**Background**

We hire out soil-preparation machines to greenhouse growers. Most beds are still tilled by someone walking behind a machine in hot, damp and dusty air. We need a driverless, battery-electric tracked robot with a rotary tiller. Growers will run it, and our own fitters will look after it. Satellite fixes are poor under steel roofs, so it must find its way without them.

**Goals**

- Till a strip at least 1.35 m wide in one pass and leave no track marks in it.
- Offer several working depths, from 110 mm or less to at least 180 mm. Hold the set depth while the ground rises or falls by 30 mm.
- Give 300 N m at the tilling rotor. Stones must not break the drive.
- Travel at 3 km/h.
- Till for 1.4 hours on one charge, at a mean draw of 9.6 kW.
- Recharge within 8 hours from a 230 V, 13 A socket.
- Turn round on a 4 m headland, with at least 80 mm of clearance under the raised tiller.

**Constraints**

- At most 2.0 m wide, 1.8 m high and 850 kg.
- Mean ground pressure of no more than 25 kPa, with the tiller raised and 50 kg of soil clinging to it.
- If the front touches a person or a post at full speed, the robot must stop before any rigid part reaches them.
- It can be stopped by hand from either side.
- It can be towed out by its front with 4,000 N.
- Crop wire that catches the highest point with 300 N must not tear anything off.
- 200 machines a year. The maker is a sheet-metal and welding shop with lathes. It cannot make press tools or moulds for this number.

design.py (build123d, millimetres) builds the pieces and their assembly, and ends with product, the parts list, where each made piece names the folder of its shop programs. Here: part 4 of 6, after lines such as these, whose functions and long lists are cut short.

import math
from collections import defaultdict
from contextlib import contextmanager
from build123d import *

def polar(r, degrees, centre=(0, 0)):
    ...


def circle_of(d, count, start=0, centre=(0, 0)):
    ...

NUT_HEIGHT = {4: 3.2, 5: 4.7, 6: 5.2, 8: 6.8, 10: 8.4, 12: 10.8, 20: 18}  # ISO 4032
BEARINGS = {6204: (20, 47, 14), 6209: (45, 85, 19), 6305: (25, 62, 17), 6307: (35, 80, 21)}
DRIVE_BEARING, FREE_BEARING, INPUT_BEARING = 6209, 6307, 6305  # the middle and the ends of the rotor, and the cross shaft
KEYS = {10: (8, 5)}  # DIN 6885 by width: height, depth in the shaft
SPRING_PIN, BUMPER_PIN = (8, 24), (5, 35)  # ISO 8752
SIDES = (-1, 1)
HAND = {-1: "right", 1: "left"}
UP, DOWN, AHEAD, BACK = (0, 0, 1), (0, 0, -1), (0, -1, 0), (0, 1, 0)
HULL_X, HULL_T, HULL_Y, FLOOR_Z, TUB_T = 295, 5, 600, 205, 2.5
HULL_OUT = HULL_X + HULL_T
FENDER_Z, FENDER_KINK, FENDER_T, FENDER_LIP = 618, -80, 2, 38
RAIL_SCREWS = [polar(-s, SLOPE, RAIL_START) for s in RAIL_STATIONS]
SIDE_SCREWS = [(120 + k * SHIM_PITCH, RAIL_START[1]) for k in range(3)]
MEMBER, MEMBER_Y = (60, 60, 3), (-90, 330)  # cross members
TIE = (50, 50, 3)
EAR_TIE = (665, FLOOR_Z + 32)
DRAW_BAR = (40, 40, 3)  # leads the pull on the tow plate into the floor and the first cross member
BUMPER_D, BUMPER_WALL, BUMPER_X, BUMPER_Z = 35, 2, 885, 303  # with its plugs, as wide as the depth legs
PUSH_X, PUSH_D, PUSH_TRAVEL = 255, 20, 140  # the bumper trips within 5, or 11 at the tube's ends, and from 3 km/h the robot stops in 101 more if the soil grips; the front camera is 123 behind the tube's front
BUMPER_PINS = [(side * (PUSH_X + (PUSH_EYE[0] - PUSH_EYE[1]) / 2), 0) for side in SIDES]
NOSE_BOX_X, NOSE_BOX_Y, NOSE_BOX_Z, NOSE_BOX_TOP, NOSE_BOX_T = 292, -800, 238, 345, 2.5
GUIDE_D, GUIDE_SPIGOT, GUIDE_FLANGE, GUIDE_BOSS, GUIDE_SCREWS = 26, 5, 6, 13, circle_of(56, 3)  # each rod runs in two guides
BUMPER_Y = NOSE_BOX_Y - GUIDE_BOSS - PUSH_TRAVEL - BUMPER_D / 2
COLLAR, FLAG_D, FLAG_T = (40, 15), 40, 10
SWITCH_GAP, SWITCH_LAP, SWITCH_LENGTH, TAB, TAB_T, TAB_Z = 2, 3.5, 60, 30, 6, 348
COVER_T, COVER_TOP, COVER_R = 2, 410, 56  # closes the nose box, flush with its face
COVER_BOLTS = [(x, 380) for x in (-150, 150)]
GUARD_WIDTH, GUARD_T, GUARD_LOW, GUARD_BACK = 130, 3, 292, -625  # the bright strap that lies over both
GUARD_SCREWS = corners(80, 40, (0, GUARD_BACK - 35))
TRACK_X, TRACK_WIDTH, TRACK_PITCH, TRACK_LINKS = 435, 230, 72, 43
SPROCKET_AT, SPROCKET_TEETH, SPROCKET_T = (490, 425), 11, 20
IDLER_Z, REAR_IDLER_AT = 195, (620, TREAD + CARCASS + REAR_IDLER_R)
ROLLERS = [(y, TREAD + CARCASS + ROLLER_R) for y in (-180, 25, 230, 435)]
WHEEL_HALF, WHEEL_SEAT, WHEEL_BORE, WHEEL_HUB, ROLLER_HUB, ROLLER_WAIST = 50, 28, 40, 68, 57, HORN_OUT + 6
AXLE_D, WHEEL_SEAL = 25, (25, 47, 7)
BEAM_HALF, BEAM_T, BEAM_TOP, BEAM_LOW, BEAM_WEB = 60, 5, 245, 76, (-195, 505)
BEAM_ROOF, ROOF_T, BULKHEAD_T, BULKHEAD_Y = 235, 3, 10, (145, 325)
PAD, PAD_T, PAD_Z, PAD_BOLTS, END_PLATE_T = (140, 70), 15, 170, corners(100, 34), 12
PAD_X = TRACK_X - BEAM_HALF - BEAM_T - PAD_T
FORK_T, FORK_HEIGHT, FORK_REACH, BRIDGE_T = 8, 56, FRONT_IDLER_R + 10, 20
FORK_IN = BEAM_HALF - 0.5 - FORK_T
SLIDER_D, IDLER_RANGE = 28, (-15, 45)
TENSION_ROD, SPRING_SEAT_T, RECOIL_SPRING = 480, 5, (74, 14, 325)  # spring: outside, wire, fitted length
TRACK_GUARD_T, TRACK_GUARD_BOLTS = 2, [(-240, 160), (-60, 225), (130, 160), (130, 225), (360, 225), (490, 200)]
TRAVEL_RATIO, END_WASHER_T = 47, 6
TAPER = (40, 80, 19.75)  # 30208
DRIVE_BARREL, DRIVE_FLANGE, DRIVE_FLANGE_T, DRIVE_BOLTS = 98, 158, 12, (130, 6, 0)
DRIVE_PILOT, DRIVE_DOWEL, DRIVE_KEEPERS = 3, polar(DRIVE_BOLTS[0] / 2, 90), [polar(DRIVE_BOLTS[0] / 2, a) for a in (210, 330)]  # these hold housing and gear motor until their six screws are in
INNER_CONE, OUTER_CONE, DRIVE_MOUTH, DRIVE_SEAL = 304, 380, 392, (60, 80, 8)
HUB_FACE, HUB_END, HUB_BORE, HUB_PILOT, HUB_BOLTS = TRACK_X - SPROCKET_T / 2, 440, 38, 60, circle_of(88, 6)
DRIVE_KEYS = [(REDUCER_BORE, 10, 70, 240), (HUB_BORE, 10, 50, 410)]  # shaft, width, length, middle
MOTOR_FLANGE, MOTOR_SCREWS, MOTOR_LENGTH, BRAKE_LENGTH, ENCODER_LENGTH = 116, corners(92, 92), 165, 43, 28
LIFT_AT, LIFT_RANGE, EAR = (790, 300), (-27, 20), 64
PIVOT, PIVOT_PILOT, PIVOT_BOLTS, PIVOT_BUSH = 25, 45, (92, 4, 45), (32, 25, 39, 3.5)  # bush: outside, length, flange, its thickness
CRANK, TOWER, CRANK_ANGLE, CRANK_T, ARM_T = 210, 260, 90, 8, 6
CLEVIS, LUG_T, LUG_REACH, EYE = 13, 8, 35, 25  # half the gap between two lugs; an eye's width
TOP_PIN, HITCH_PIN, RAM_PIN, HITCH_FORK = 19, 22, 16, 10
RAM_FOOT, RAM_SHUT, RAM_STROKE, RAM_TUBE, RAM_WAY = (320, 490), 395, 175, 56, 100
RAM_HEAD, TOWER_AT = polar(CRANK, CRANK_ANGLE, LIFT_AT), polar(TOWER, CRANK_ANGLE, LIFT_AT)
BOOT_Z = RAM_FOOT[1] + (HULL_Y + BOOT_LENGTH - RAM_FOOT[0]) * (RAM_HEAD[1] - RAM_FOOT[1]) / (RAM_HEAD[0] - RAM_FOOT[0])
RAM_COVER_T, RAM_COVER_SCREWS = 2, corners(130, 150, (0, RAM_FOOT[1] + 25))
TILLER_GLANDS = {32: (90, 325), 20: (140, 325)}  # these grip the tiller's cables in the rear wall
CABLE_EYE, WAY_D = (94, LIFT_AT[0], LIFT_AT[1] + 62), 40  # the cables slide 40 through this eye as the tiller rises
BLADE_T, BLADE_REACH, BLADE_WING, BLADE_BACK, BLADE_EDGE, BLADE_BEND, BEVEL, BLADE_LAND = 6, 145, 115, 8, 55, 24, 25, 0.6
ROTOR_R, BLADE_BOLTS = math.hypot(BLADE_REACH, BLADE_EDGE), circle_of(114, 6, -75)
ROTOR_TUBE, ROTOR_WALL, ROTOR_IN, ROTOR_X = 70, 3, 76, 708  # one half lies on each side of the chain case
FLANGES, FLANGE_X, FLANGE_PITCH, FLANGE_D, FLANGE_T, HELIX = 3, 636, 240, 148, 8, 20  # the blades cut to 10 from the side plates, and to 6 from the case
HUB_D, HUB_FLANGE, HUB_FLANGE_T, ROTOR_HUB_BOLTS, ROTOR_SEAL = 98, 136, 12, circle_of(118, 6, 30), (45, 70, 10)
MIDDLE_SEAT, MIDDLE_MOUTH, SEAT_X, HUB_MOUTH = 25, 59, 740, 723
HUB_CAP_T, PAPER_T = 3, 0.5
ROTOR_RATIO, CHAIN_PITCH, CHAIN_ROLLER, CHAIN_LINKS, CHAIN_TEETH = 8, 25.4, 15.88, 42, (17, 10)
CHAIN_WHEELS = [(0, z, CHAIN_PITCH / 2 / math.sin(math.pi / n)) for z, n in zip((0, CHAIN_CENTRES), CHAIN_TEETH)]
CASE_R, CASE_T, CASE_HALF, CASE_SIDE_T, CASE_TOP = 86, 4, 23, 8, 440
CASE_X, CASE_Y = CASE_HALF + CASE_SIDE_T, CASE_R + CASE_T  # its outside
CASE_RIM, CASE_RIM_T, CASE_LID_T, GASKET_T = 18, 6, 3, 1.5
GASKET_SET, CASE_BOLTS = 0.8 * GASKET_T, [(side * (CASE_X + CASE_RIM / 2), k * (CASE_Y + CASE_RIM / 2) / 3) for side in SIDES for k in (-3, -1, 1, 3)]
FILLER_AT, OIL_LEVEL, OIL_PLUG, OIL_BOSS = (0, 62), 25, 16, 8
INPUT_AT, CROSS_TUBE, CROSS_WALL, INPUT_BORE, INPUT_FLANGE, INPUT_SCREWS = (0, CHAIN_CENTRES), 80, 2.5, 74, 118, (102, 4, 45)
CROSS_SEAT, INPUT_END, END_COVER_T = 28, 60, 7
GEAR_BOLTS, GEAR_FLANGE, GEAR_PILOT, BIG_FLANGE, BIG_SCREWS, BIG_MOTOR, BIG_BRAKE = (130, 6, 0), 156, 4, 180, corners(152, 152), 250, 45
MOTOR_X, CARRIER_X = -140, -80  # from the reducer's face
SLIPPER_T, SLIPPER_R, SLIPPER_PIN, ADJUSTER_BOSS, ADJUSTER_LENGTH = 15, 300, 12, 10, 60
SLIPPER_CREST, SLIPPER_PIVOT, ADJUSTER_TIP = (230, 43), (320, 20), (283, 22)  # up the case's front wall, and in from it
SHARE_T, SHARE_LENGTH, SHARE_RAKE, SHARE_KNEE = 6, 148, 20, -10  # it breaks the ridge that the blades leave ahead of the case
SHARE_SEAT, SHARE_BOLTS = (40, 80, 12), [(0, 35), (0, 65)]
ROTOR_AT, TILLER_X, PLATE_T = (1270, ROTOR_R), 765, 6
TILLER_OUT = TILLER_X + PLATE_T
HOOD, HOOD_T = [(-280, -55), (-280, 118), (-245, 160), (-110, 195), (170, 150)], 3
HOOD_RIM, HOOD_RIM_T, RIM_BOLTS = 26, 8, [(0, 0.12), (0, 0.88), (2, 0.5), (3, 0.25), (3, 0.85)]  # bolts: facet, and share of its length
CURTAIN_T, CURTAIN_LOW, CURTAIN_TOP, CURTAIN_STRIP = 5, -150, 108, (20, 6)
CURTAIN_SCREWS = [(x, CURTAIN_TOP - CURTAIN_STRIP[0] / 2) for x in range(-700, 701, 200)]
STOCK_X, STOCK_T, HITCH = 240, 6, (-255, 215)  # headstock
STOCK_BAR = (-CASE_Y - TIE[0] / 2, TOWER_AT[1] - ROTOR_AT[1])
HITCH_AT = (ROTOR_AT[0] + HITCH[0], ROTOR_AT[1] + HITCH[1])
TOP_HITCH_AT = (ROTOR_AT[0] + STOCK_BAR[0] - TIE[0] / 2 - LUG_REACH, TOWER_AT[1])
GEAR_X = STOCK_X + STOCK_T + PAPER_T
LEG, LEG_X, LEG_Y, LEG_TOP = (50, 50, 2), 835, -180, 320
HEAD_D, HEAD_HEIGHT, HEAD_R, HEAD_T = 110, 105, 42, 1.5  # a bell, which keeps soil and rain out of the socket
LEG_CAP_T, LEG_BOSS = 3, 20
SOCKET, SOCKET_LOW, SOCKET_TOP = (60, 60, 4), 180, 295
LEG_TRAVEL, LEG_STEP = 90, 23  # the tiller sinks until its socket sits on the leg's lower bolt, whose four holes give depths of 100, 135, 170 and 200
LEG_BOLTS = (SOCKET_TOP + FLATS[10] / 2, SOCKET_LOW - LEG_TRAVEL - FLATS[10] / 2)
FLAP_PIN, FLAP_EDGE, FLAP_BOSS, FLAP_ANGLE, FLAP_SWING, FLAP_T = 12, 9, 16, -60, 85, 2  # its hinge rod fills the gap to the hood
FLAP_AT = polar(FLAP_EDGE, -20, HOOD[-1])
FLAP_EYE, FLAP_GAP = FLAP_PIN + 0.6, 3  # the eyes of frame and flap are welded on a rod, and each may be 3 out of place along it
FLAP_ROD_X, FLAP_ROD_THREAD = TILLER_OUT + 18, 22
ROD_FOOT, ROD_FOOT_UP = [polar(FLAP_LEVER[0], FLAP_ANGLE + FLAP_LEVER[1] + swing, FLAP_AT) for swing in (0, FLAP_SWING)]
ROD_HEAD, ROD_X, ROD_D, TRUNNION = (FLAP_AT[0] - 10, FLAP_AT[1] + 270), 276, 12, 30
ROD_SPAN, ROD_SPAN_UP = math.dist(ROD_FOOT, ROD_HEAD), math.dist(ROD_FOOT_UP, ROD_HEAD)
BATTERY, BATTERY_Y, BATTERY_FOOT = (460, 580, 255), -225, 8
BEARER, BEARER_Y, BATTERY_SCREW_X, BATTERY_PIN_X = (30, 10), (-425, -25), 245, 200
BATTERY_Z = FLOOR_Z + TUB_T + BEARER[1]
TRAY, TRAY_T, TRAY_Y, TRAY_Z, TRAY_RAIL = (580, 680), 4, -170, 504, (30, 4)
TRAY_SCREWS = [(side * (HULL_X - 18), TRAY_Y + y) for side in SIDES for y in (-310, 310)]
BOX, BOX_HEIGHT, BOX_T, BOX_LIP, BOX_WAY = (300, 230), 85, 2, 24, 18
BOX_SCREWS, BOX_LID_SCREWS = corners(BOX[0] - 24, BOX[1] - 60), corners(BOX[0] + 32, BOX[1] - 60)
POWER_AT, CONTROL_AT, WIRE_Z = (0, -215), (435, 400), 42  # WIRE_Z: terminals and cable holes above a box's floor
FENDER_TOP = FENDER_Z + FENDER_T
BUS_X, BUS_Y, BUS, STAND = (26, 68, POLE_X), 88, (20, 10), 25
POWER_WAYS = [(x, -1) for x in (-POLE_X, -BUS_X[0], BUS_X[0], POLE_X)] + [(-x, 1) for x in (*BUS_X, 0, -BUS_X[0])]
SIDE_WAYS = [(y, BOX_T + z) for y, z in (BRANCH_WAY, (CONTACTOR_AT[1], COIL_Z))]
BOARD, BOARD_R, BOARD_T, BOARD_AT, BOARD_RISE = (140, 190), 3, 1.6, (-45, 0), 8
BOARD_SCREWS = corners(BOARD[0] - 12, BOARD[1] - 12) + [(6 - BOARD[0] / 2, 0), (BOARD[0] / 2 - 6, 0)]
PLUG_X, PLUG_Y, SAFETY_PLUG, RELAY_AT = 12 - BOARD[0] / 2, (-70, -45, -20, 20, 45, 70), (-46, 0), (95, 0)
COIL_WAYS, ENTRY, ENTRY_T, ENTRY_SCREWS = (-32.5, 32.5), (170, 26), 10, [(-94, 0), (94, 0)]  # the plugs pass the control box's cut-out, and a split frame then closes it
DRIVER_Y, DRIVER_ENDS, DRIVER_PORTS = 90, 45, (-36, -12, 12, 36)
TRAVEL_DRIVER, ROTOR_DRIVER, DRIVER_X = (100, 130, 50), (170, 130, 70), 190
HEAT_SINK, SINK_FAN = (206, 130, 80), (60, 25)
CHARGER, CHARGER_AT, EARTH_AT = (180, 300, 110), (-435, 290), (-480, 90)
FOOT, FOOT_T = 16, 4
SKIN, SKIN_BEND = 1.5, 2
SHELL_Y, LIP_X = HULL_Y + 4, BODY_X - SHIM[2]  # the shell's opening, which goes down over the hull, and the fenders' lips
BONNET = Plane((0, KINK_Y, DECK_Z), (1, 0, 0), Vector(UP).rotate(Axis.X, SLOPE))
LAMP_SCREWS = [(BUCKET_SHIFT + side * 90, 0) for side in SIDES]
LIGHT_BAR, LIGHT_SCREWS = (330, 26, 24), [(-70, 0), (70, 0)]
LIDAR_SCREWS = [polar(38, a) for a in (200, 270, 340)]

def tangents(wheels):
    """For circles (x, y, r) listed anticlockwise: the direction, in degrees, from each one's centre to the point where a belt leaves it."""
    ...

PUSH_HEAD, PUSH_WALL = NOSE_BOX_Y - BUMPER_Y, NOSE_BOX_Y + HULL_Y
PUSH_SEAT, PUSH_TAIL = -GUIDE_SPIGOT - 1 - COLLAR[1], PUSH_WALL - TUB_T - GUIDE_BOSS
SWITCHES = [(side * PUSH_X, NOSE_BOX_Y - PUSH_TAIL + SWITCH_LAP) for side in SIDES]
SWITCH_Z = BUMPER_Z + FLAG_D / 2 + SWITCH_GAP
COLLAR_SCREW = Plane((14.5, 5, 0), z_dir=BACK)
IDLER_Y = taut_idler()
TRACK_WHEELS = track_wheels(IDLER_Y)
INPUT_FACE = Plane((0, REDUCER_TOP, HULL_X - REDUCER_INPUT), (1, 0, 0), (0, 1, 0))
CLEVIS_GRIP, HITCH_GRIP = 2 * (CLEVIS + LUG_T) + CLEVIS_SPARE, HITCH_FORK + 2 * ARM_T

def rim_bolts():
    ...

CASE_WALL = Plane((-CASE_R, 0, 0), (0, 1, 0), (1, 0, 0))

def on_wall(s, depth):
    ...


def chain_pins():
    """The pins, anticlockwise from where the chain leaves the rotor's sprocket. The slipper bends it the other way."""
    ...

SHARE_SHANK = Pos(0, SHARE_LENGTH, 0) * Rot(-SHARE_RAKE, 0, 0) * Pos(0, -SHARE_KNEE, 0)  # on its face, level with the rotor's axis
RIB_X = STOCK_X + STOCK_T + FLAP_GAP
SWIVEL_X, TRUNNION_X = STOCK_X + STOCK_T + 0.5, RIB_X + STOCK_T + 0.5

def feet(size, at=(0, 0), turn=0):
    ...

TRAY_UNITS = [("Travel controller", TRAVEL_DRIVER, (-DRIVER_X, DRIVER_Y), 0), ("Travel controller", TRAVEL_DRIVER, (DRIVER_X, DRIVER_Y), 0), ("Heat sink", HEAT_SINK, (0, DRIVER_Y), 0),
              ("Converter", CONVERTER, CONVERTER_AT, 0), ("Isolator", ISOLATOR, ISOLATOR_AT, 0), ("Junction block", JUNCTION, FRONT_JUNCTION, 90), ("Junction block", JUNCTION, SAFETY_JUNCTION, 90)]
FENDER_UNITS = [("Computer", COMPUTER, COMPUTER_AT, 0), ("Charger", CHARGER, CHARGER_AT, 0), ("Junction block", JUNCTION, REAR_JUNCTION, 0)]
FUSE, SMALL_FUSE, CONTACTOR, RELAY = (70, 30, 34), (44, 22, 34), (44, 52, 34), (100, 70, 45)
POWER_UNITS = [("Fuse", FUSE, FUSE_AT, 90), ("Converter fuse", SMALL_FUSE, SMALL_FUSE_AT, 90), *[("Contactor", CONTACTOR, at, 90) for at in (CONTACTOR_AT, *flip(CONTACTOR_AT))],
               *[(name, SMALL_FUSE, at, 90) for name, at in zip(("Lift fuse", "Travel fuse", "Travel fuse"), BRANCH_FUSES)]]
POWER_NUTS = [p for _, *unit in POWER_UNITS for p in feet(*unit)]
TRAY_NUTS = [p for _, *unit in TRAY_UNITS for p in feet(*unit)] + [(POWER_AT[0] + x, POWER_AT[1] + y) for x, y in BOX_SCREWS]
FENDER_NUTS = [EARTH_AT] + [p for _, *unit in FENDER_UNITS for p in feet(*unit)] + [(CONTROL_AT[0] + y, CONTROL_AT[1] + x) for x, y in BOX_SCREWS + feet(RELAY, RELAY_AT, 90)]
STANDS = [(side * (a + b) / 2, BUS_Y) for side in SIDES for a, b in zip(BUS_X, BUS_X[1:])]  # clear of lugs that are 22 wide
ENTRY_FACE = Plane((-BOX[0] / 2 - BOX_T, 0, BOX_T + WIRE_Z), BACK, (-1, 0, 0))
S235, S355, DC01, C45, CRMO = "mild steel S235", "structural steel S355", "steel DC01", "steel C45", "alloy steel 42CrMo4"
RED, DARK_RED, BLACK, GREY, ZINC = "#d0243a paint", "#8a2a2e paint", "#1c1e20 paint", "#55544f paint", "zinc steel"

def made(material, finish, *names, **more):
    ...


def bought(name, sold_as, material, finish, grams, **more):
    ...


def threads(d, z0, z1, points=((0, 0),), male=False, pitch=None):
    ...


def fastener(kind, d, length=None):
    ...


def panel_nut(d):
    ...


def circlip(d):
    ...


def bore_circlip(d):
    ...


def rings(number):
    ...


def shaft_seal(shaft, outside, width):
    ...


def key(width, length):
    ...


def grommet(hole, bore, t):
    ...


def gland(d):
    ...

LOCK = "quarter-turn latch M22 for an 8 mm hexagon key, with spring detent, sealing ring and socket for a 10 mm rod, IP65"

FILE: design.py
bought("Lock body", LOCK, "zinc die-cast", RED, 35, threads=threads(22, 0, -14, male=True, pitch=1.5))
bought("Lock insert", LOCK, "zinc die-cast", "chrome", 30)
made(S235, ZINC, "Lock rod", "Lock cam")
for name, finish, grams in (("Gas spring", BLACK, 133), ("Gas spring rod", "chrome", 95)):
    bought(name, "gas spring with eyes 8/18, stroke 150, length 385, 150 N", "steel", finish, grams)
bought("Shoulder screw", "shoulder screw ISO 7379 8 x 12, M6", "steel", "blackened steel", 12, threads=threads(6, 0, -9.5, male=True))
bought("Rail plug", "ribbed end plug for tube 30 x 20", "polyethylene", "grey plastic", 4)
CLUSTER = "LED head lamp with amber indicator, 24 V 20 W, IP67"
bought("Lamp", CLUSTER, "aluminium", "black plastic", 520, threads=threads(6, 0, 14, LAMP_SCREWS))
bought("White lens", CLUSTER, "PC", "#e2e8ea plastic", 60)
bought("Amber lens", CLUSTER, "PC", "#e08a1e plastic", 40)
bought("Light bar", "LED work light bar 330 long, 24 V 18 W, IP67", "aluminium and PC", "#d8d6d0 plastic", 330, threads=threads(6, 0, 14, LIGHT_SCREWS))
CAMERA, DOME, SCANNER = "panel camera M32, Ethernet, 24 V 3 W, IP67", "pan-tilt dome camera, Ethernet, 24 V 5 W, IP66", "16-line lidar, 360 degrees, 24 V 10 W, IP67"
bought("Front camera", CAMERA, "aluminium", "chrome", 190, threads=threads(32, 0, -16, male=True, pitch=1.5))
bought("Camera glass", CAMERA, "glass", "#2a2624 plastic", 30)
bought("Sonar", "ultrasonic range sensor M16, 24 V 0.5 W, IP67", "PBT", "#e8a0a8 plastic", 20, threads=threads(16, 0, -22, male=True, pitch=1))
bought("Dome camera", DOME, "ASA", "white plastic", 260, threads=threads(16, 0, -16, male=True, pitch=1))
bought("Dome glass", DOME, "glass", "black plastic", 20)
bought("Aerial", "combined GNSS, UWB and radio aerial, stud M16", "ASA", "black plastic", 180, threads=threads(16, 0, -16, male=True, pitch=1))
bought("Lidar", SCANNER, "aluminium", "aluminium", 480, threads=threads(5, 0, 12, LIDAR_SCREWS))
bought("Lidar window", SCANNER, "PC", "black plastic", 300)
bought("Lidar cap", SCANNER, "aluminium", "white paint", 140)
STOP = "mushroom stop button 22 mm, 40 mm head, twist release, 2 NC, 24 V"
bought("Stop button", STOP, "PA6", "yellow plastic", 14, threads=threads(22, 0, -13, male=True, pitch=1.5))
bought("Stop head", STOP, "PA6", "red plastic", 14)
bought("Stop contacts", STOP, "PA6", "grey plastic", 28)
for name, sold_as, finish in (("Key switch", "key switch 22 mm, 1 NO, 24 V, IP67", "chrome"), ("Reset button", "flush push button 22 mm, 1 NO, 24 V, IP67", "blue plastic"), ("Horn", "panel sounder 22 mm, 95 dB, 24 V 1 W, IP65", "black plastic")):
    bought(name, sold_as, "PA6", finish, 40, threads=threads(22, 0, -13, male=True, pitch=1.5))
for name, grams in (("Fan", 180), ("Fan rotor", 124)):
    bought(name, "axial fan 120 x 120 x 38, 24 V 7 W, IP55", "PBT", "black plastic", grams)


# ======== Where each copy goes, in the order of assembly

PLACES, BODIES, STEPS = defaultdict(list), defaultdict(list, hull=[]), [[]]
JOINS, JOINTS, STOPS, LOOPS, COUPLES, SPRINGS, BENDS, DRIVES = [], [], [], [], [], [], [], []
X_AXIS, TURNED_OVER = [1, 0, 0], Rot(180, 0, 0)


def facing(origin, z_dir, x_dir=(1, 0, 0)):
    return Plane(origin, x_dir, z_dir).location


def across(side, y, z, x=0):
    """On an axis across the robot: local z runs outward on that side, local y up."""
    return facing((side * x, y, z), (side, 0, 0), (0, side, 0))


def upright(side, x, t):
    """A plate that is drawn in (y, z), from x to x + t on that side."""
    return Plane.YZ.offset(x if side > 0 else -x - t).location


def spots(frame, points, z, turn=Location()):
    return [frame * Pos(x, y, z) * turn for x, y in points]


def copy_of(name, place, body="hull", **joins):
    PLACES[name].append(place)
    copy = f"{name}-{len(PLACES[name])}"
    BODIES[body].append(copy)
    JOINS.extend([copy, other, kind] for kind, others in joins.items() for other in others)
    return copy


def step(names, way, travel, then=None):
    way = [round(v, 5) for v in way]
    STEPS[-1].append({"put": list(names), **({"path": [[travel * v for v in way], list(then)]} if then else {"from": way, "travel": travel})})


def put(name, *places, way=None, travel=60, then=None, body="hull", singly=False, **joins):
    """Fits copies of a piece. They come from way, or else along their own z."""
    names, ways = [copy_of(name, place, body, **joins) for place in places], defaultdict(list)
    for copy, place in zip(names, places):
        ways[tuple(round(v, 5) for v in way or place.z_axis.direction)].append(copy)
    for direction, some in ways.items():
        for batch in [[copy] for copy in some] if singly else [some]:
            step(batch, direction, travel, then)
    return names


def put_unit(parts, place, way=None, travel=60, then=None):
    """Fits the parts of one bought unit, {piece: body}, together."""
    names = [copy_of(name, place, body) for name, body in parts.items()]
    step(names, way or place.z_axis.direction, travel, then)
    return names


def screws(kind, d, length, places, body="hull", singly=False, travel=0):
    """Class 8.8. Those without a lock nut go in with thread locker, which also seals a hole that is tapped through."""
    return put(fastener(kind, d, length), *places, travel=travel or length + 2, body=body, singly=singly)


def nuts(kind, d, places, body="hull", travel=15, singly=False, then=None):
    return put(fastener(kind, d), *places, travel=travel, then=then, body=body, singly=singly)


def clinch_nuts(d, places, sheet):
    return put(fastener("Clinch nut", d), *places, travel=8, press=sheet)


def put_key(frame, shaft, width, length, z, body):
    return put(key(width, length), frame * facing((shaft / 2 - KEYS[width][1], 0, z), (1, 0, 0), UP), travel=10, body=body)


@contextmanager
def group(name, way, travel, then=None):
    """What is fitted inside is built aside, and then comes from way as one."""
    STEPS.append([])
    yield
    steps = STEPS.pop()
    STEPS[-1].append({"group": name, "steps": steps})
    step(["@" + name], way, travel, then)


def joint(name, kind, on, at, axis=X_AXIS, **more):
    JOINTS.append({"name": name, "type": kind, "on": on, "moves": name, "at": list(at), "axis": list(axis), **more})


def copies(name, piece):
    return [place * piece for place in PLACES[name]]


def weld_hull():
    """MAG fillet welds, in a jig."""
    tub = put("Tub", Pos())
    clinch_nuts(6, [facing((x, HULL_Y - TUB_T, z), AHEAD) for x, z in RAM_COVER_SCREWS], tub)
    put("Battery bearer", *[Pos(0, y, FLOOR_Z + TUB_T) for y in BEARER_Y], way=UP, travel=100, weld=tub)
    box = put("Nose box", Pos(), way=AHEAD, weld=tub)
    put("Switch tab", *[Pos(x, TUB_T - HULL_Y, TAB_Z) for x, _ in SWITCHES], way=BACK, weld=tub)
    sides = []
    for side in SIDES:
        plate = put("Hull side", upright(side, HULL_X, HULL_T), way=(side, 0, 0), weld=tub)
        with group(f"{HAND[side]} fender", (side, 0, 0), 60):
            sheet = put(f"{HAND[side].title()} fender", Pos(), weld=plate)
            clinch_nuts(6, [across(side, *p, LIP_X - FENDER_T) * TURNED_OVER for p in SIDE_SCREWS + RAIL_SCREWS], sheet)
            clinch_nuts(5, spots(Pos(), [p for p in FENDER_NUTS if p[0] * side > 0], FENDER_Z, TURNED_OVER), sheet)
        put("Tray rail", facing((side * HULL_X, TRAY_Y, TRAY_Z - TRAY_T), (0, -side, 0), (-side, 0, 0)), way=UP, travel=200, weld=plate)
        sides += plate
    for y in MEMBER_Y:
        with group(f"cross member at {y}", DOWN, 100):
            member = put("Cross member", across(1, y, FLOOR_Z - MEMBER[1] / 2), weld=tub + sides)
            put("Member end", *[across(side, y, PAD_Z, PAD_X - END_PLATE_T) for side in SIDES], weld=member)
    bar = put("Draw bar", facing((0, NOSE_BOX_Y, FLOOR_Z - DRAW_BAR[1] / 2), BACK), way=DOWN, travel=100, weld=[*tub, "Cross member-1"])
    put("Tow plate", facing((0, NOSE_BOX_Y, 0), AHEAD), weld=box + bar)
    put("Tie", across(1, *EAR_TIE), way=DOWN, travel=100, weld=sides)
    with group("actuator tie", UP, 200):
        tie = put("Tie", across(1, RAM_FOOT[0] - LUG_REACH - TIE[0] / 2, RAM_FOOT[1]), weld=sides)
        put("Lug", *[upright(side, CLEVIS, LUG_T) * Pos(*RAM_FOOT) for side in SIDES], way=BACK, weld=tie)


def fit_nose_cover():
    wall = facing((0, -HULL_Y, 0), AHEAD)
    with group("nose cover", AHEAD, 250):
        cover = put("Nose cover", Pos())
        clinch_nuts(6, spots(wall, COVER_BOLTS, COVER_T) + spots(Pos(), GUARD_SCREWS, COVER_TOP - COVER_T, TURNED_OVER), cover)
        for side in SIDES:
            put("Cover cheek", upright(side, NOSE_BOX_X - COVER_T, COVER_T), way=(side, 0, 0), weld=cover)
    screws("Bolt", 6, 12, spots(wall, COVER_BOLTS, -TUB_T, TURNED_OVER))
    put("Nose guard", Pos(), way=UP, travel=130)
    screws("Button screw", 6, 12, spots(Pos(), GUARD_SCREWS, COVER_TOP + GUARD_T))


def fit_bumper():
    for side in SIDES:
        line = facing((side * PUSH_X, NOSE_BOX_Y, BUMPER_Z), AHEAD, (-side, 0, 0))
        guides = []
        for place, t in ((line, NOSE_BOX_T), (line * Pos(0, 0, PUSH_WALL - TUB_T) * TURNED_OVER, TUB_T)):
            guides += put("Push guide", place)
            screws("Button screw", 6, 20, spots(place, GUIDE_SCREWS, GUIDE_FLANGE), travel=60)
            nuts("Lock nut", 6, spots(place, GUIDE_SCREWS, -t, TURNED_OVER))
        seat = facing((line * Pos(0, 0, PUSH_SEAT + COLLAR[1] / 2)).position, (0, side, 0), (-side, 0, 0))
        collar = put("Clamp collar", seat, way=BACK, travel=15, then=(0, 0, 70), body="bumper")
        spring, = put("Bumper spring", line * Pos(0, 0, PUSH_WALL), way=UP, travel=80)
        put("Push rod", line, travel=320, body="bumper", clamp=collar)
        screws("Cap screw", 6, 16, [seat * COLLAR_SCREW.location], "bumper")
        flag, = put("Switch flag", line * Pos(0, 0, PUSH_TAIL) * TURNED_OVER, body="bumper")
        screws("Bolt", 10, 25, [line * Pos(0, 0, PUSH_TAIL - FLAG_T) * TURNED_OVER], "bumper", travel=45)
        SPRINGS.append({"copy": spring, "from": ["hull", list((line * Pos(0, 0, PUSH_WALL)).position)], "to": ["bumper", list((line * Pos(0, 0, PUSH_SEAT)).position)]})
    fit_nose_cover()
    with group("bumper", AHEAD, 150):
        tube = put("Bumper", Pos(0, BUMPER_Y, BUMPER_Z), body="bumper")
        put("Bumper plug", *[across(side, BUMPER_Y, BUMPER_Z, BUMPER_X) for side in SIDES], body="bumper", press=tube)
    put("Bumper pin", *[Pos(x, BUMPER_Y, BUMPER_Z - BUMPER_PIN[1] / 2) for x, _ in BUMPER_PINS], body="bumper", press=tube)
    put(panel_nut(12), *spots(Pos(), SWITCHES, TAB_Z, TURNED_OVER), way=BACK, travel=40)
    put("Bumper switch", *spots(Pos(), SWITCHES, SWITCH_Z), travel=40)
    put(panel_nut(12), *spots(Pos(), SWITCHES, TAB_Z + TAB_T), travel=40)
    joint("bumper", "slide", "hull", line.position, BACK, range=[0, PUSH_TRAVEL])  # each rod can also slide alone, by about 115, and the tube then turns on its pins
    STOPS.extend([{"joint": "bumper", "at": 0, "between": [flag, guides[1]]}, {"joint": "bumper", "at": PUSH_TRAVEL, "between": [*tube, guides[0]]}])


def build_wheel(piece, name, frame, carrier, spacer):
    """A wheel on its axle, with two bearings, two spacers and two seals."""
    wheel = put(piece, frame, body=name)
    axle = put("Axle", frame, travel=120, body=carrier)
    for end in (frame, frame * TURNED_OVER):
        inner, outer = put_unit(dict(zip(rings(6204), (carrier, name))), end * Pos(0, 0, WHEEL_SEAT))
        JOINS.extend([[outer, *wheel, "press"], [inner, *axle, "press"]])
        put(spacer, end, body=carrier)
        put(shaft_seal(*WHEEL_SEAL), end * Pos(0, 0, WHEEL_HALF - 0.5) * TURNED_OVER, way=tuple(end.z_axis.direction), body=name, press=wheel)
    joint(name, "hinge", carrier, frame.position)
    return name, wheel[0]


def fit_tensioner(side, bulkhead):
    """The nut behind the bulkhead holds the spring's preload off the track. It sets the sag, and draws the idler back to change the track.
    The nuts at the spring's seat are then run up until the spring has its fitted length again, and with it its 7.1 kN."""
    fork, centre = f"{HAND[side]} tensioner", Pos(side * TRACK_X, 0, 0)
    hub, line = centre * across(1, IDLER_Y, IDLER_Z), centre * facing((0, 0, IDLER_Z), BACK)
    bridge_y, seat_y = IDLER_Y + FORK_REACH, BULKHEAD_Y[0] - SPRING_SEAT_T - RECOIL_SPRING[2]
    with group(fork, AHEAD, 600):
        bridge = put("Fork bridge", line * Pos(0, 0, bridge_y), body=fork)
        put("Fork leg", hub * Pos(0, 0, FORK_IN), hub * TURNED_OVER * Pos(0, 0, FORK_IN), body=fork, weld=bridge)
        with group(f"{HAND[side]} front idler", AHEAD, 200):
            wheel = build_wheel("Front idler", f"{HAND[side]} front idler", hub, fork, "Fork spacer")
        put("Tension rod", line * Pos(0, 0, bridge_y + TENSION_ROD), body=fork)
        for kind, y in (("Thin nut", bridge_y + BRIDGE_T), ("Thin nut", seat_y - SPRING_SEAT_T - NUT_HEIGHT[20] - 10), ("Nut", seat_y - SPRING_SEAT_T - NUT_HEIGHT[20])):
            nuts(kind, 20, [line * Pos(0, 0, y)], fork, TENSION_ROD)
        put("Spring seat", line * Pos(0, 0, seat_y - SPRING_SEAT_T), travel=TENSION_ROD, body=fork)
        spring, = put("Recoil spring", line * Pos(0, 0, seat_y), travel=TENSION_ROD, body=fork)
        put("Spring seat", line * Pos(0, 0, BULKHEAD_Y[0]) * TURNED_OVER, way=BACK, travel=TENSION_ROD)
    nut = copy_of(fastener("Lock nut", 20), line * Pos(0, 0, BULKHEAD_Y[0] + BULKHEAD_T), fork)
    step([nut], BACK, 75, (0, 0, -200))
    slider, _ = put("Slider", hub, hub * TURNED_OVER, travel=20, body=fork)
    screws("Bolt", 10, 30, [end * Pos(0, 0, BEAM_HALF + BEAM_T + 5.5) for end in (hub, hub * TURNED_OVER)], fork)
    joint(fork, "slide", "hull", hub.position, BACK, range=[0, IDLER_RANGE[1]])  # its recoil; backing the nut off frees the slot's other 15
    SPRINGS.append({"copy": spring, "from": [fork, [side * TRACK_X, seat_y, IDLER_Z]], "to": ["hull", [side * TRACK_X, seat_y + RECOIL_SPRING[2], IDLER_Z]]})
    STOPS.extend([{"joint": fork, "at": 0, "between": [nut, bulkhead]}, {"joint": fork, "at": IDLER_RANGE[1], "between": [slider, f"Beam side-{len(PLACES['Beam side'])}"]}])
    return wheel


def fit_running_gear(side):
    hand, centre = HAND[side], Pos(side * TRACK_X, 0, 0)
    with group(f"{hand} running gear", (side, 0, 0), 300):
        roof = put("Beam roof", centre * Pos(0, 0, BEAM_ROOF))
        bulkheads = put("Bulkhead", *[centre * facing((0, y + BULKHEAD_T, IDLER_Z), AHEAD) for y in BULKHEAD_Y], way=DOWN, weld=roof)
        flanks = {k: put("Beam side", centre * upright(k, BEAM_HALF, BEAM_T), way=(k, 0, 0), weld=roof + bulkheads) for k in SIDES}
        put("Beam pad", *[across(side, y, PAD_Z, PAD_X) for y in MEMBER_Y], way=(-side, 0, 0), weld=flanks[-side])
        wheels = [fit_tensioner(side, bulkheads[0])]
        for piece, name, at in [("Rear idler", f"{hand} rear idler", REAR_IDLER_AT), *[("Roller", f"{hand} roller {k}", p) for k, p in enumerate(ROLLERS, 1)]]:
            hub = centre * across(1, *at)
            with group(name, DOWN, 200):
                wheels.append(build_wheel(piece, name, hub, "hull", "Axle spacer"))
            screws("Bolt", 10, 25, [end * Pos(0, 0, BEAM_HALF + BEAM_T) for end in (hub, hub * TURNED_OVER)])
        put("Track guard", upright(side, TRACK_X + BEAM_HALF + BEAM_T, TRACK_GUARD_T), way=(side, 0, 0))
        screws("Cap screw", 5, 8, [across(side, *p, TRACK_X + BEAM_HALF + BEAM_T + TRACK_GUARD_T) for p in TRACK_GUARD_BOLTS])
    screws("Bolt", 12, 25, [p for y in MEMBER_Y for p in spots(across(side, y, PAD_Z), PAD_BOLTS, PAD_X - END_PLATE_T, TURNED_OVER)])
    return wheels


def fit_travel_drive(side):
    hand, out, inward = HAND[side], (side, 0, 0), (-side, 0, 0)
    drive, rotor, axis = f"{hand} sprocket", f"{hand} motor rotor", across(side, *SPROCKET_AT)
    keyed = facing((0, *SPROCKET_AT), out, (0, *polar(1, tangents(TRACK_WHEELS)[-1])))  # a tooth stands in the track's first gap
    seats = [axis * Pos(0, 0, INNER_CONE + TAPER[2]) * TURNED_OVER, axis * Pos(0, 0, OUTER_CONE - TAPER[2])]
    with group(f"{hand} final drive", out, 350):
        housing = put("Drive housing", axis)
        put("Taper cup", *seats, press=housing)
        with group(f"{hand} drive shaft", inward, 160):
            shaft = put("Drive shaft", keyed, body=drive)
            put("Taper cone", seats[0], way=out, travel=150, body=drive, press=shaft)
            put("Cone spacer", axis, travel=150, body=drive)
        put("Taper cone", seats[1], travel=100, body=drive, press=shaft)
        put(shaft_seal(*DRIVE_SEAL), axis * Pos(0, 0, DRIVE_MOUTH - 0.5) * TURNED_OVER, way=out, press=housing)
        for size in DRIVE_KEYS:
            put_key(keyed, *size, drive)
        put("Sprocket hub", keyed, travel=80, body=drive)
        put("End washer", axis * Pos(0, 0, HUB_END), body=drive)
        screws("Bolt", 12, 30, [axis * Pos(0, 0, HUB_END + END_WASHER_T)], drive)
    screws("Cap screw", 6, 16, spots(axis, DRIVE_KEEPERS, HULL_OUT + DRIVE_FLANGE_T))
    with group(f"{hand} gear motor", inward, 110):
        case, output, pinion = put_unit({"Travel reducer": "hull", "Travel reducer output": drive, "Travel reducer input": rotor}, axis)
        PLACES["Travel reducer output"][-1] = keyed
        motor = put_unit({"Travel motor": "hull", "Travel motor rotor": rotor, "Travel brake": "hull", "Travel encoder": "hull"}, axis * INPUT_FACE.location)
        screws("Cap screw", 8, 25, spots(axis * INPUT_FACE.location, MOTOR_SCREWS, 12))
        put("Spring pin", axis * Pos(*DRIVE_DOWEL, HULL_X - SPRING_PIN[1] / 2), press=[case])
    screws("Cap screw", 10, 35, spots(axis, circle_of(*DRIVE_BOLTS), HULL_OUT + DRIVE_FLANGE_T), travel=170)  # straight past the sprocket's hub
    wheels = fit_running_gear(side)
    sprocket, = put("Sprocket", keyed * Pos(0, 0, HUB_FACE), travel=40, body=drive)
    screws("Bolt", 12, 35, spots(keyed, HUB_BOLTS, HUB_FACE + SPROCKET_T), drive)
    track = copy_of("Track", Plane.YZ.offset(side * TRACK_X).location)  # listed with the hull, though it runs round its wheels
    STEPS[-1].append({"put": [track], "in_place": "wound"})  # an endless track, levered over the wheels while the idler is drawn back
    joint(drive, "hinge", "hull", (side * TRACK_X, *SPROCKET_AT))
    joint(rotor, "hinge", "hull", (axis * INPUT_FACE.location).position, UP)
    COUPLES.append({"follows": rotor, "drive": drive, "ratio": side * TRAVEL_RATIO, "between": [pinion, output], "unit": True})
    COUPLES.extend({"follows": name, "drive": drive, "between": [wheel, sprocket], "belt": track} for name, wheel in wheels)
    DRIVES.append({"joint": drive, "by": motor[:2], "rated": 200, "peak": 400, "speed": 383, "brake": True})  # 4.8 N m x 47 x 0.9; 3 km/h

def fit_pin(piece, d, grip, head, body):
    put(piece, head, travel=grip + 10, body=body)
    fit_circlip(d, grip, head, body)


def fit_circlip(d, grip, head, body):
    put(circlip(d), head * Pos(0, 0, -grip - 0.35) * TURNED_OVER, travel=8, body=body)


def ram_length(angle):
    return math.dist(RAM_FOOT, polar(CRANK, CRANK_ANGLE + angle, LIFT_AT))


def fit_lift():
    foot, head = Vector(0, *RAM_FOOT), Vector(0, *RAM_HEAD)
    ram = [copy_of("Actuator", facing(foot, foot - head) * Rot(0, 180, 0), "actuator"), copy_of("Actuator rod", facing(head, head - foot), "actuator rod")]
    step(ram, UP, 250)
    fit_pin("Actuator pin", RAM_PIN, CLEVIS_GRIP, across(1, *RAM_FOOT, CLEVIS_GRIP / 2), "hull")
    wall = facing((0, HULL_Y, 0), BACK, (-1, 0, 0))
    with group("actuator cover", BACK, 300):
        cover, = put("Actuator cover", wall)
        boot, = put("Actuator boot", wall * Pos(0, BOOT_Z, RAM_COVER_T), body="actuator")  # clamped to the tube, it swings with it, and the cover in its groove flexes the folds
    screws("Button screw", 6, 10, spots(wall, RAM_COVER_SCREWS, RAM_COVER_T))
    put("Boot clamp", wall * Pos(0, BOOT_Z, RAM_COVER_T), travel=300, body="actuator", clamp=[boot])
    with group("lift frame", UP, EAR + PIVOT, (0, 300, 0)):
        shaft = put("Rock shaft", across(1, *LIFT_AT), body="lift")
        for side in SIDES:
            put("Crank", upright(side, CLEVIS, CRANK_T), way=(side, 0, 0), travel=300, body="lift", weld=shaft)
            for x in (STOCK_X + (STOCK_T - HITCH_GRIP) / 2, STOCK_X + (STOCK_T + HITCH_FORK) / 2):
                put("Lift arm", upright(side, x, ARM_T), way=(side, 0, 0), body="lift", weld=shaft)
            put("Rock journal", across(side, *LIFT_AT), body="lift", weld=shaft)
        eye = put("Cable eye", facing(CABLE_EYE, AHEAD), way=UP, body="lift", weld=shaft)
    for side in SIDES:
        axis = across(side, *LIFT_AT)
        with group(f"{HAND[side]} lift bearing", (side, 0, 0), 300):
            housing = put("Pivot housing", axis)
            put("Pivot bush", axis * Pos(0, 0, HULL_X) * TURNED_OVER, press=housing)
        screws("Bolt", 10, 16, spots(axis, circle_of(*PIVOT_BOLTS), HULL_X, TURNED_OVER), singly=True)
    fit_pin("Actuator pin", RAM_PIN, CLEVIS_GRIP, across(1, *RAM_HEAD, CLEVIS_GRIP / 2), "lift")
    for d, (x, z) in TILLER_GLANDS.items():
        put(gland(d), facing((x, HULL_Y, z), BACK), travel=20)
        put(panel_nut(d), facing((x, HULL_Y - TUB_T, z), AHEAD), travel=20)
    put(grommet(WAY_D, 30, TUB_T), facing(CABLE_EYE, BACK), body="lift", snap=eye)
    joint("lift", "hinge", "hull", (0, *LIFT_AT), range=list(LIFT_RANGE))
    joint("actuator", "hinge", "hull", foot)
    joint("actuator rod", "slide", "actuator", head, (head - foot).normalized(), range=[RAM_SHUT - ram_length(0), RAM_SHUT + RAM_STROKE - ram_length(0)])
    LOOPS.append({"between": ["actuator rod", "lift"], "at": list(head), "axis": X_AXIS})  # the pin is listed at its slot's front end, where the hanging tiller holds it; on the skids it runs free for FLOAT
    BENDS.append([boot, cover])
    DRIVES.append({"joint": "lift", "by": ram, "rated": 1480, "peak": 1480, "speed": 4.1, "brake": True})  # 8000 N on a lever of 185 at least; its brake is the self-locking screw


TILLER = Pos(0, *ROTOR_AT)
ROTOR_AXIS, INPUT_AXIS = TILLER * across(1, 0, 0), TILLER * across(1, *INPUT_AT)
GEAR_FACE = Pos(0, 0, GEAR_X) * TURNED_OVER  # along the input's axis
ADJUSTER = ROTOR_AXIS * CASE_WALL.location * Pos(ADJUSTER_TIP[0], 0) * TURNED_OVER
CASE_MOUTH, CASE_FRONT, LEVEL_PLUG = TILLER * Pos(0, 0, CASE_TOP), TILLER * facing((0, -CASE_Y, 0), AHEAD), TILLER * facing((0, CASE_Y, OIL_LEVEL), BACK)


def weld_tiller_frame():
    """In a jig, with one mandrel through the rotor's bores and one through those of the cross shaft. The case is welded oil-tight."""
    hood, sides = put("Hood", TILLER, body="lift"), []
    for side in SIDES:
        put("Hood end", TILLER * upright(side, TILLER_X - HOOD_RIM_T, HOOD_RIM_T), way=(side, 0, 0), body="lift", weld=hood)
    with group("chain case", UP, 320):
        band = put("Case band", ROTOR_AXIS, body="lift")
        for side in SIDES:
            sides += put(f"{HAND[side].title()} case side", TILLER * upright(side, CASE_HALF, CASE_SIDE_T), way=(side, 0, 0), body="lift", weld=band + hood)
        put("Case rim", CASE_MOUTH, body="lift", weld=band + sides)
        put("Adjuster boss", ADJUSTER * Pos(0, 0, CASE_T), body="lift", weld=band)
    put("Oil boss", LEVEL_PLUG, body="lift", weld=band)
    put("Share seat", CASE_FRONT, body="lift", weld=band)
    stock = put("Headstock plate", *[TILLER * upright(side, STOCK_X, STOCK_T) for side in SIDES], way=UP, travel=200, body="lift", weld=hood)
    put("Cross tube", INPUT_AXIS, way=BACK, travel=250, body="lift", weld=[sides[1], stock[1]])
    bar = put("Headstock bar", TILLER * across(1, *STOCK_BAR), way=AHEAD, travel=120, body="lift", weld=stock + band)
    put("Top lug", *[upright(side, CLEVIS, LUG_T) * Pos(*TOP_HITCH_AT) * Rot(0, 0, 180) for side in SIDES], way=AHEAD, body="lift", weld=bar)


def fit_share_and_curtain():
    face = CASE_FRONT * Pos(0, 0, SHARE_SEAT[2] + SHARE_T)
    put("Share", face * Rot(0, 180, 0) * SHARE_SHANK.inverse(), way=DOWN, travel=200, body="lift")
    screws("Bolt", 10, 16, spots(face, SHARE_BOLTS, 0), "lift")
    wall = TILLER * facing((0, HOOD[0][0], 0), AHEAD)  # it keeps the curtain, and a foot, 125 from the blades
    put("Curtain", wall * Pos(0, 0, HOOD_T), body="lift")
    put("Curtain strip", wall * Pos(0, 0, HOOD_T + CURTAIN_T), body="lift")
    screws("Button screw", 6, 16, spots(wall, CURTAIN_SCREWS, 0, TURNED_OVER), "lift")


def geared(wheel):
    """The turn of a chain sprocket at which a roller lies in its first gap."""
    x, y, r = CHAIN_WHEELS[wheel]
    pin = max(chain_pins(), key=lambda p: p.Y * (2 * wheel - 1))
    return Rot(0, 0, math.degrees(math.atan2(pin.Y - y, pin.X - x)))


def fit_drive_stub():
    """The sprocket is lowered into the case in a loop of the open chain."""
    turn = ROTOR_AXIS * geared(0)
    put("Rotor sprocket", turn, way=UP, travel=CASE_TOP + 100, body="rotor")
    shaft = put("Drive stub", turn, travel=160, body="rotor")
    for side in SIDES:
        axis = TILLER * across(side, 0, 0)
        put("Rotor spacer", axis, travel=100, body="rotor")
        inner, _ = put_unit(dict(zip(rings(DRIVE_BEARING), ("rotor", "lift"))), axis * Pos(0, 0, MIDDLE_SEAT), travel=100)
        JOINS.append([inner, *shaft, "press"])
        put("Hub gasket", axis * Pos(0, 0, CASE_X), travel=100, body="lift")
        with group(f"{HAND[side]} drive hub", (side, 0, 0), 100):
            hub = put("Drive hub", axis, body="lift")
            put("Cassette seal", axis * Pos(0, 0, MIDDLE_MOUTH - 1) * TURNED_OVER, way=(side, 0, 0), body="lift", press=hub)
        screws("Cap screw", 8, 20, spots(axis, ROTOR_HUB_BOLTS, CASE_X + PAPER_T + HUB_FLANGE_T), "lift")


def build_half_rotor(side):
    turn, out = ROTOR_AXIS * geared(0) * Rot(180 * (side < 0), 0, 0), (side, 0, 0)
    first = 60 * (side < 0) - math.degrees(math.atan2(BLADE_EDGE, BLADE_REACH))  # the outermost blade stands on its edge
    flanges = [ROTOR_AXIS * Pos(0, 0, side * (FLANGE_X - k * FLANGE_PITCH)) * Rot(0, 0, first + k * HELIX) for k in reversed(range(FLANGES))]
    tube = put("Rotor tube", turn, body="rotor")
    put("Blade flange", *flanges, way=out, travel=ROTOR_X, body="rotor", singly=True, weld=tube)
    put("Rotor sleeve", turn, way=(-side, 0, 0), body="rotor", weld=tube)  # the ends go in last, once the tube is straightened, and a jig holds them in line
    stub = put("Free stub", turn, body="rotor", weld=tube)
    for hand in SIDES:
        blade = facing((0, -BLADE_REACH, hand * FLANGE_T / 2), (0, 1, 0), UP)
        put(f"{HAND[hand].title()} blade", *[flange * Rot(0, 0, 120 * k + 60 * (hand < 0)) * blade for flange in flanges for k in range(3)], way=(hand, 0, 0), travel=5, body="rotor", singly=True)
    screws("Bolt", 12, 40, [p for flange in flanges for p in spots(flange, BLADE_BOLTS, FLANGE_T / 2 + BLADE_T)], "rotor", singly=True)
    nuts("Lock nut", 12, [p for flange in flanges for p in spots(flange, BLADE_BOLTS, -FLANGE_T / 2 - BLADE_T, TURNED_OVER)], "rotor", 25, singly=True)
    return stub


def fit_half_rotor(side):
    hand, axis, out = HAND[side], TILLER * across(side, 0, 0), (side, 0, 0)
    bore, outside, width = BEARINGS[FREE_BEARING]
    with group(f"{hand} half rotor", out, 50, (0, 0, -400)):
        stub = build_half_rotor(side)
        with group(f"{hand} free hub", out, 80):
            hub = put("Free hub", axis, body="lift")
            put("Cassette seal", axis * Pos(0, 0, HUB_MOUTH + 1), way=(-side, 0, 0), body="lift", press=hub)
        inner, _ = put_unit(dict(zip(rings(FREE_BEARING), ("rotor", "lift"))), axis * Pos(0, 0, SEAT_X))
        JOINS.append([inner, *stub, "press"])
        put(circlip(bore), axis * Pos(0, 0, SEAT_X + width), body="rotor")
        put(bore_circlip(outside), axis * Pos(0, 0, SEAT_X + width), body="lift", snap=hub)
    with group(f"{hand} side plate", out, 60):
        plate = put("Free side plate", TILLER * upright(side, TILLER_X, PLATE_T), body="lift")
        arm = put("Socket arm", across(side, ROTOR_AT[0] + LEG_Y, SOCKET_LOW + 5 + TIE[1] / 2, TILLER_OUT), body="lift", weld=plate)
        put("Leg socket", Pos(side * LEG_X, ROTOR_AT[0] + LEG_Y, 0), way=out, body="lift", weld=arm)
    screws("Bolt", 8, 16, [TILLER * across(side, *p, TILLER_OUT) for p in rim_bolts()], "lift")
    put("Hub gasket", axis * Pos(0, 0, TILLER_OUT), body="lift")
    put("Hub cap", axis * Pos(0, 0, TILLER_OUT + PAPER_T), body="lift")
    screws("Bolt", 8, 20, spots(axis, ROTOR_HUB_BOLTS, TILLER_OUT + PAPER_T + HUB_CAP_T), "lift")


def fit_rotor_drive():
    turn, end = INPUT_AXIS * geared(1), TILLER * across(-1, *INPUT_AT)
    bore, outside, width = BEARINGS[INPUT_BEARING]
    pivots = [TILLER * across(side, *on_wall(*SLIPPER_PIVOT)) for side in SIDES]
    put("Chain slipper", ROTOR_AXIS * CASE_WALL.location, way=UP, travel=300, body="lift")
    put("Slipper spacer", *pivots, way=UP, travel=150, body="lift")
    screws("Bolt", SLIPPER_PIN, 80, [pivots[0] * Pos(0, 0, CASE_X)], "lift")
    nuts("Lock nut", SLIPPER_PIN, [pivots[1] * Pos(0, 0, CASE_X)], "lift", 22)
    wheel, = put("Input sprocket", turn, way=UP, travel=150, body="cross shaft")
    shaft = put("Cross shaft", turn, travel=320, body="cross shaft")
    put("Input spacer", end, body="cross shaft")
    put("Input gasket", end * Pos(0, 0, CASE_X), body="lift")
    housing = put("Input housing", end, body="lift")
    screws("Cap screw", 8, 20, spots(end, circle_of(*INPUT_SCREWS), CASE_X + PAPER_T + HUB_FLANGE_T), "lift", travel=80)
    inner, outer = put_unit(dict(zip(rings(INPUT_BEARING), ("cross shaft", "lift"))), end * Pos(0, 0, CROSS_SEAT))
    JOINS.extend([[inner, *shaft, "press"], [outer, *housing, "press"]])
    put(circlip(bore), end * Pos(0, 0, CROSS_SEAT + width), body="cross shaft")
    put(bore_circlip(outside), end * Pos(0, 0, CROSS_SEAT + width), body="lift", snap=housing)
    put("End cover", end * Pos(0, 0, INPUT_END - 1), body="lift", press=housing)
    put("Reducer gasket", INPUT_AXIS * Pos(0, 0, GEAR_X - PAPER_T), body="lift")
    with group("tiller gear motor", X_AXIS, 60):
        face = INPUT_AXIS * GEAR_FACE
        _, output, sun = put_unit({"Rotor reducer": "lift", "Rotor reducer output": "cross shaft", "Rotor reducer input": "tiller motor rotor"}, face)
        PLACES["Rotor reducer output"][-1] = turn * GEAR_FACE
        motor = put_unit({"Tiller motor": "lift", "Tiller motor rotor": "tiller motor rotor", "Tiller brake": "lift", "Tiller encoder": "lift"}, face, X_AXIS)
        PLACES["Tiller encoder"][-1] = face * TURNED_OVER * Rot(0, 0, 90)
        screws("Cap screw", 10, 30, spots(face, BIG_SCREWS, MOTOR_X + 14), "lift")
    screws("Bolt", 10, 25, spots(face, circle_of(*GEAR_BOLTS), PAPER_T + STOCK_T), "lift", singly=True)
    chain = copy_of("Chain", ROTOR_AXIS, "lift")
    STEPS[-1].append({"put": [chain], "in_place": "opened"})
    for name, axis in (("rotor", ROTOR_AXIS), ("cross shaft", INPUT_AXIS), ("tiller motor rotor", INPUT_AXIS)):
        joint(name, "hinge", "lift", axis.position)
    COUPLES.append({"follows": "cross shaft", "drive": "rotor", "between": [wheel, "Rotor sprocket-1"], "belt": chain})
    COUPLES.append({"follows": "tiller motor rotor", "drive": "cross shaft", "ratio": ROTOR_RATIO, "between": [sun, output], "unit": True})
    DRIVES.append({"joint": "rotor", "by": motor[:2], "rated": 320, "peak": 560, "speed": 1323, "brake": True})  # 25.5 N m x 8 x 1.7 x 0.93; 220 rpm; the brake stops it in 0.3 s


def close_chain_case():
    """It is filled to the level plug, with half a litre of SAE 140 oil, and drained through the lowest screw hole of a hub."""
    seat = CASE_MOUTH * Pos(0, 0, CASE_RIM_T + GASKET_SET)
    nuts("Nut", 10, [ADJUSTER * Pos(0, 0, CASE_T + ADJUSTER_BOSS)], "lift")
    screws("Bolt", 10, ADJUSTER_LENGTH, [ADJUSTER * Pos(0, 0, ADJUSTER_LENGTH - ADJUSTER_TIP[1])], "lift")  # run in by hand until the chain is taut, backed off one turn, and locked
    put("Oil plug", LEVEL_PLUG * Pos(0, 0, OIL_BOSS), body="lift")
    put("Case gasket", CASE_MOUTH * Pos(0, 0, CASE_RIM_T), body="lift")
    with group("case lid", UP, 60):
        lid = put("Case lid", seat, body="lift")
        put("Filler boss", seat * Pos(*FILLER_AT, CASE_LID_T), body="lift", weld=lid)
        put("Filler plug", seat * Pos(*FILLER_AT, CASE_LID_T + 14), body="lift")
    screws("Bolt", 6, 12, spots(seat, CASE_BOLTS, CASE_LID_T), "lift")


def fit_depth_leg(side, socket):
    """The leg slides in its socket: it hangs on its upper bolt, and at work carries the tiller on its lower one."""
    leg, sole = f"{HAND[side]} depth leg", Pos(side * LEG_X, ROTOR_AT[0] + LEG_Y, 0)
    crown = sole * Pos(0, 0, LEG_TOP + LEG_CAP_T + LEG_BOSS)
    with group(leg, DOWN, 200):
        tube = put("Depth leg", sole, body=leg)
        put("Skid", sole, way=DOWN, body=leg, weld=tube)
        cap = put("Leg cap", sole * Pos(0, 0, LEG_TOP), body=leg, weld=tube)
        put("Leg boss", crown * Pos(0, 0, -LEG_BOSS), body=leg, weld=cap)
    heads = [sole * across(side, 0, z, LEG[0] / 2) for z in LEG_BOLTS]
    put("Leg sleeve", *[head * Pos(0, 0, -LEG[0]) for head in heads], body=leg)
    upper, lower = screws("Bolt", 10, 65, heads, leg)
    nuts("Lock nut", 10, [sole * across(-side, 0, z, LEG[0] / 2) for z in LEG_BOLTS], leg, 22)
    put("Leg head", crown * TURNED_OVER, way=UP, travel=120, body=leg)
    screws("Button screw", 6, 12, [crown * Pos(0, 0, HEAD_T)], leg)
    joint(leg, "slide", "lift", (sole * Pos(0, 0, SOCKET_LOW)).position, UP, range=[0, LEG_TRAVEL], holds_by="load")  # the soil pushes it up
    STOPS.extend([{"joint": leg, "at": 0, "between": [upper, socket]}, {"joint": leg, "at": LEG_TRAVEL, "between": [lower, socket]}])


def fit_flap():
    hinge = TILLER * Pos(0, *FLAP_AT) * Rot(FLAP_ANGLE, 0, 0)
    with group("flap", BACK, 200):
        flap = put("Flap", hinge, body="flap")
        for piece, x in (("Flap rib", RIB_X), ("Flap ear", TILLER_X - FLAP_GAP - STOCK_T)):
            put(piece, *[hinge * upright(side, x, STOCK_T) for side in SIDES], way=tuple(hinge.z_axis.direction), body="flap", weld=flap)
    put("Flap rod", TILLER * across(1, *FLAP_AT), travel=2 * FLAP_ROD_X, body="lift")
    nuts("Lock nut", FLAP_PIN, [TILLER * across(side, *FLAP_AT, TILLER_OUT) for side in SIDES], "lift", 22)
    joint("flap", "hinge", "lift", hinge.position, range=[0, FLAP_SWING], holds_by="load")  # it rides on the soil
    for side in SIDES:
        rod, swivel = f"{HAND[side]} spring rod", f"{HAND[side]} swivel"
        foot, head = [(TILLER * Pos(side * ROD_X, *p)).position for p in (ROD_FOOT, ROD_HEAD)]
        line, seat = facing(foot, head - foot), TRUNNION / 2 + 2.5
        lower, upper = [facing((side * x, p.Y, p.Z), (side, 0, 0), line.y_axis.direction) for x, p in ((TRUNNION_X, foot), (SWIVEL_X, head))]
        with group(rod, (side, 0, 0), 60):
            put("Trunnion", lower, body=rod)
            put("Spring rod", line, body=rod)
            nuts("Nut", 12, [line * Pos(0, 0, -TRUNNION / 2) * TURNED_OVER], rod)
            put("Washer", line * Pos(0, 0, TRUNNION / 2), travel=400, body=rod)
            stop, = put("Stop sleeve", line * Pos(0, 0, seat), travel=400, body=rod)
            spring, = put("Flap spring", line * Pos(0, 0, seat), travel=400, body=rod)
            cap, = put("Washer", line * Pos(0, 0, ROD_SPAN - seat), body=swivel)
            guide, = put("Swivel", upper, way=tuple(line.z_axis.direction), body=swivel)
            nut, = nuts("Lock nut", 12, [line * Pos(0, 0, ROD_SPAN + TRUNNION / 2)], rod, 25)
        fit_circlip(16, STOCK_T + 0.5, lower, rod)
        fit_circlip(16, STOCK_T + 0.5, upper, swivel)
        joint(rod, "hinge", "flap", foot)
        joint(swivel, "slide", rod, head, line.z_axis.direction, range=[ROD_SPAN_UP - ROD_SPAN, 0])
        LOOPS.append({"between": [swivel, "lift"], "at": list(head), "axis": X_AXIS})
        SPRINGS.append({"copy": spring, "from": [rod, list((line * Pos(0, 0, seat)).position)], "to": [swivel, list((line * Pos(0, 0, ROD_SPAN - seat)).position)]})
    STOPS.extend([{"joint": "flap", "at": 0, "between": [nut, guide]}, {"joint": "flap", "at": FLAP_SWING, "between": [stop, cap]}])


def fit_tiller():
    with group("tiller", BACK, 300):
        weld_tiller_frame()
        fit_share_and_curtain()
        fit_drive_stub()
        fit_rotor_drive()
        close_chain_case()
        for k, side in enumerate(SIDES, 1):
            fit_half_rotor(side)
            fit_depth_leg(side, f"Leg socket-{k}")
        fit_flap()
    for side in SIDES:
        fit_pin("Hitch pin", HITCH_PIN, HITCH_GRIP, across(side, *HITCH_AT, STOCK_X + (STOCK_T + HITCH_GRIP) / 2), "lift")
    put("Top link", across(1, *TOWER_AT), way=UP, body="lift")
    for at in (TOWER_AT, TOP_HITCH_AT):
        fit_pin("Top pin", TOP_PIN, CLEVIS_GRIP, across(1, *at, CLEVIS_GRIP / 2), "lift")


POWER_BOX, CONTROL_BOX = Pos(*POWER_AT, TRAY_Z), Pos(*CONTROL_AT, FENDER_TOP) * Rot(0, 0, 90)


def fit_units(units, frame, length):
    for piece, size, at, turn in units:
        put(piece, frame * Pos(*at) * Rot(0, 0, turn), travel=150)
    screws("Cap screw", 5, length, spots(frame, [p for _, *unit in units for p in feet(*unit)], FOOT_T))


def close_box(frame):
    screws("Cap screw", 5, 8, spots(frame, BOX_SCREWS, BOX_T))
    put("Box lid", frame * Pos(0, 0, BOX_HEIGHT))
    screws("Button screw", 4, 8, spots(frame, BOX_LID_SCREWS, BOX_HEIGHT + BOX_T))


def fit_electrics():
    for k, y in enumerate(BEARER_Y, 1):
        put("Spring pin", Pos(BATTERY_PIN_X, y, BATTERY_Z - BEARER[1]), press=[f"Battery bearer-{k}"])  # these locate the battery
    put("Battery", Pos(0, 0, BATTERY_Z), travel=450)
    screws("Bolt", 10, 16, [Pos(side * BATTERY_SCREW_X, y, BATTERY_Z + BATTERY_FOOT) for side in SIDES for y in BEARER_Y])
    with group("tray", UP, 150):
        tray = put("Tray", Pos(0, 0, TRAY_Z - TRAY_T))
        clinch_nuts(5, spots(Pos(), TRAY_NUTS, TRAY_Z - TRAY_T, TURNED_OVER), tray)
    screws("Cap screw", 5, 10, spots(Pos(), TRAY_SCREWS, TRAY_Z))
    fit_units(TRAY_UNITS, Pos(0, 0, TRAY_Z), 10)
    fit_units([("Rotor controller", ROTOR_DRIVER, (0, DRIVER_Y), 0)], Pos(0, 0, TRAY_Z + HEAT_SINK[2]), 12)  # on thermal paste; its 200 W warm it by 20 K
    fit_units(FENDER_UNITS, Pos(0, 0, FENDER_TOP), 10)
    screws("Cap screw", 5, 8, [Pos(*EARTH_AT, FENDER_TOP)])  # earths the hull while it charges; the paint is taken off under it
    with group("power box", UP, 150):
        box = put("Power box", POWER_BOX)
        clinch_nuts(4, spots(POWER_BOX, BOX_LID_SCREWS, BOX_HEIGHT - BOX_T, TURNED_OVER), box)
        clinch_nuts(5, spots(POWER_BOX, POWER_NUTS, 0, TURNED_OVER), box)
        put(grommet(BOX_WAY, 12, BOX_T), *[POWER_BOX * facing((x, side * (BOX[1] / 2 + BOX_T), BOX_T + WIRE_Z), (0, side, 0)) for x, side in POWER_WAYS], travel=15, snap=box)
        put(grommet(BOX_WAY, 12, BOX_T), *[POWER_BOX * across(side, *p, BOX[0] / 2 + BOX_T) for side in SIDES for p in SIDE_WAYS], travel=15, snap=box)
        fit_units(POWER_UNITS, POWER_BOX * Pos(0, 0, BOX_T), 10)
        put("Insulator", *spots(POWER_BOX, STANDS, BOX_T), travel=100)
        screws("Button screw", 6, 10, spots(POWER_BOX, STANDS, 0, TURNED_OVER))
        put("Busbar", *[POWER_BOX * Pos(0, BUS_Y, BOX_T + STAND) * Rot(0, 0, turn) for turn in (0, 180)])
        screws("Button screw", 6, 16, spots(POWER_BOX, STANDS, BOX_T + STAND + BUS[1]))
        screws("Cap screw", 8, 16, spots(POWER_BOX, [(side * x, BUS_Y) for side in SIDES for x in BUS_X], BOX_T + STAND + BUS[1]))  # each clamps a cable's lug, which is not drawn
    close_box(POWER_BOX)
    with group("control box", UP, 150):
        box, board = put("Control box", CONTROL_BOX), CONTROL_BOX * Pos(*BOARD_AT)
        clinch_nuts(4, spots(CONTROL_BOX, BOX_LID_SCREWS, BOX_HEIGHT - BOX_T, TURNED_OVER), box)
        put("Standoff", *spots(board, BOARD_SCREWS, 0), way=DOWN, travel=15, press=box)
        entry = CONTROL_BOX * ENTRY_FACE.location
        put("Cable entry", entry)
        screws("Cap screw", 4, 20, spots(entry, ENTRY_SCREWS, ENTRY_T))
        nuts("Lock nut", 4, spots(entry, ENTRY_SCREWS, -BOX_T, TURNED_OVER))
        put("Control board", board * Pos(0, 0, BOARD_RISE), travel=100)
        screws("Cap screw", 3, 6, spots(board, BOARD_SCREWS, BOARD_RISE + BOARD_T))
    fit_units([("Safety relay", RELAY, RELAY_AT, 90)], CONTROL_BOX * Pos(0, 0, BOX_T), 12)
    close_box(CONTROL_BOX)


def panel_unit(parts, face, at, d):
    """A unit that goes through the shell from outside, with a nut behind."""
    names = put_unit(dict.fromkeys(parts, "hull"), face.location * Pos(*at, SKIN))
    put(panel_nut(d), face.location * Pos(*at) * TURNED_OVER, travel=260)
    return names


def strut_place(side, x, point):
    return BONNET.location * across(side, *point, x)
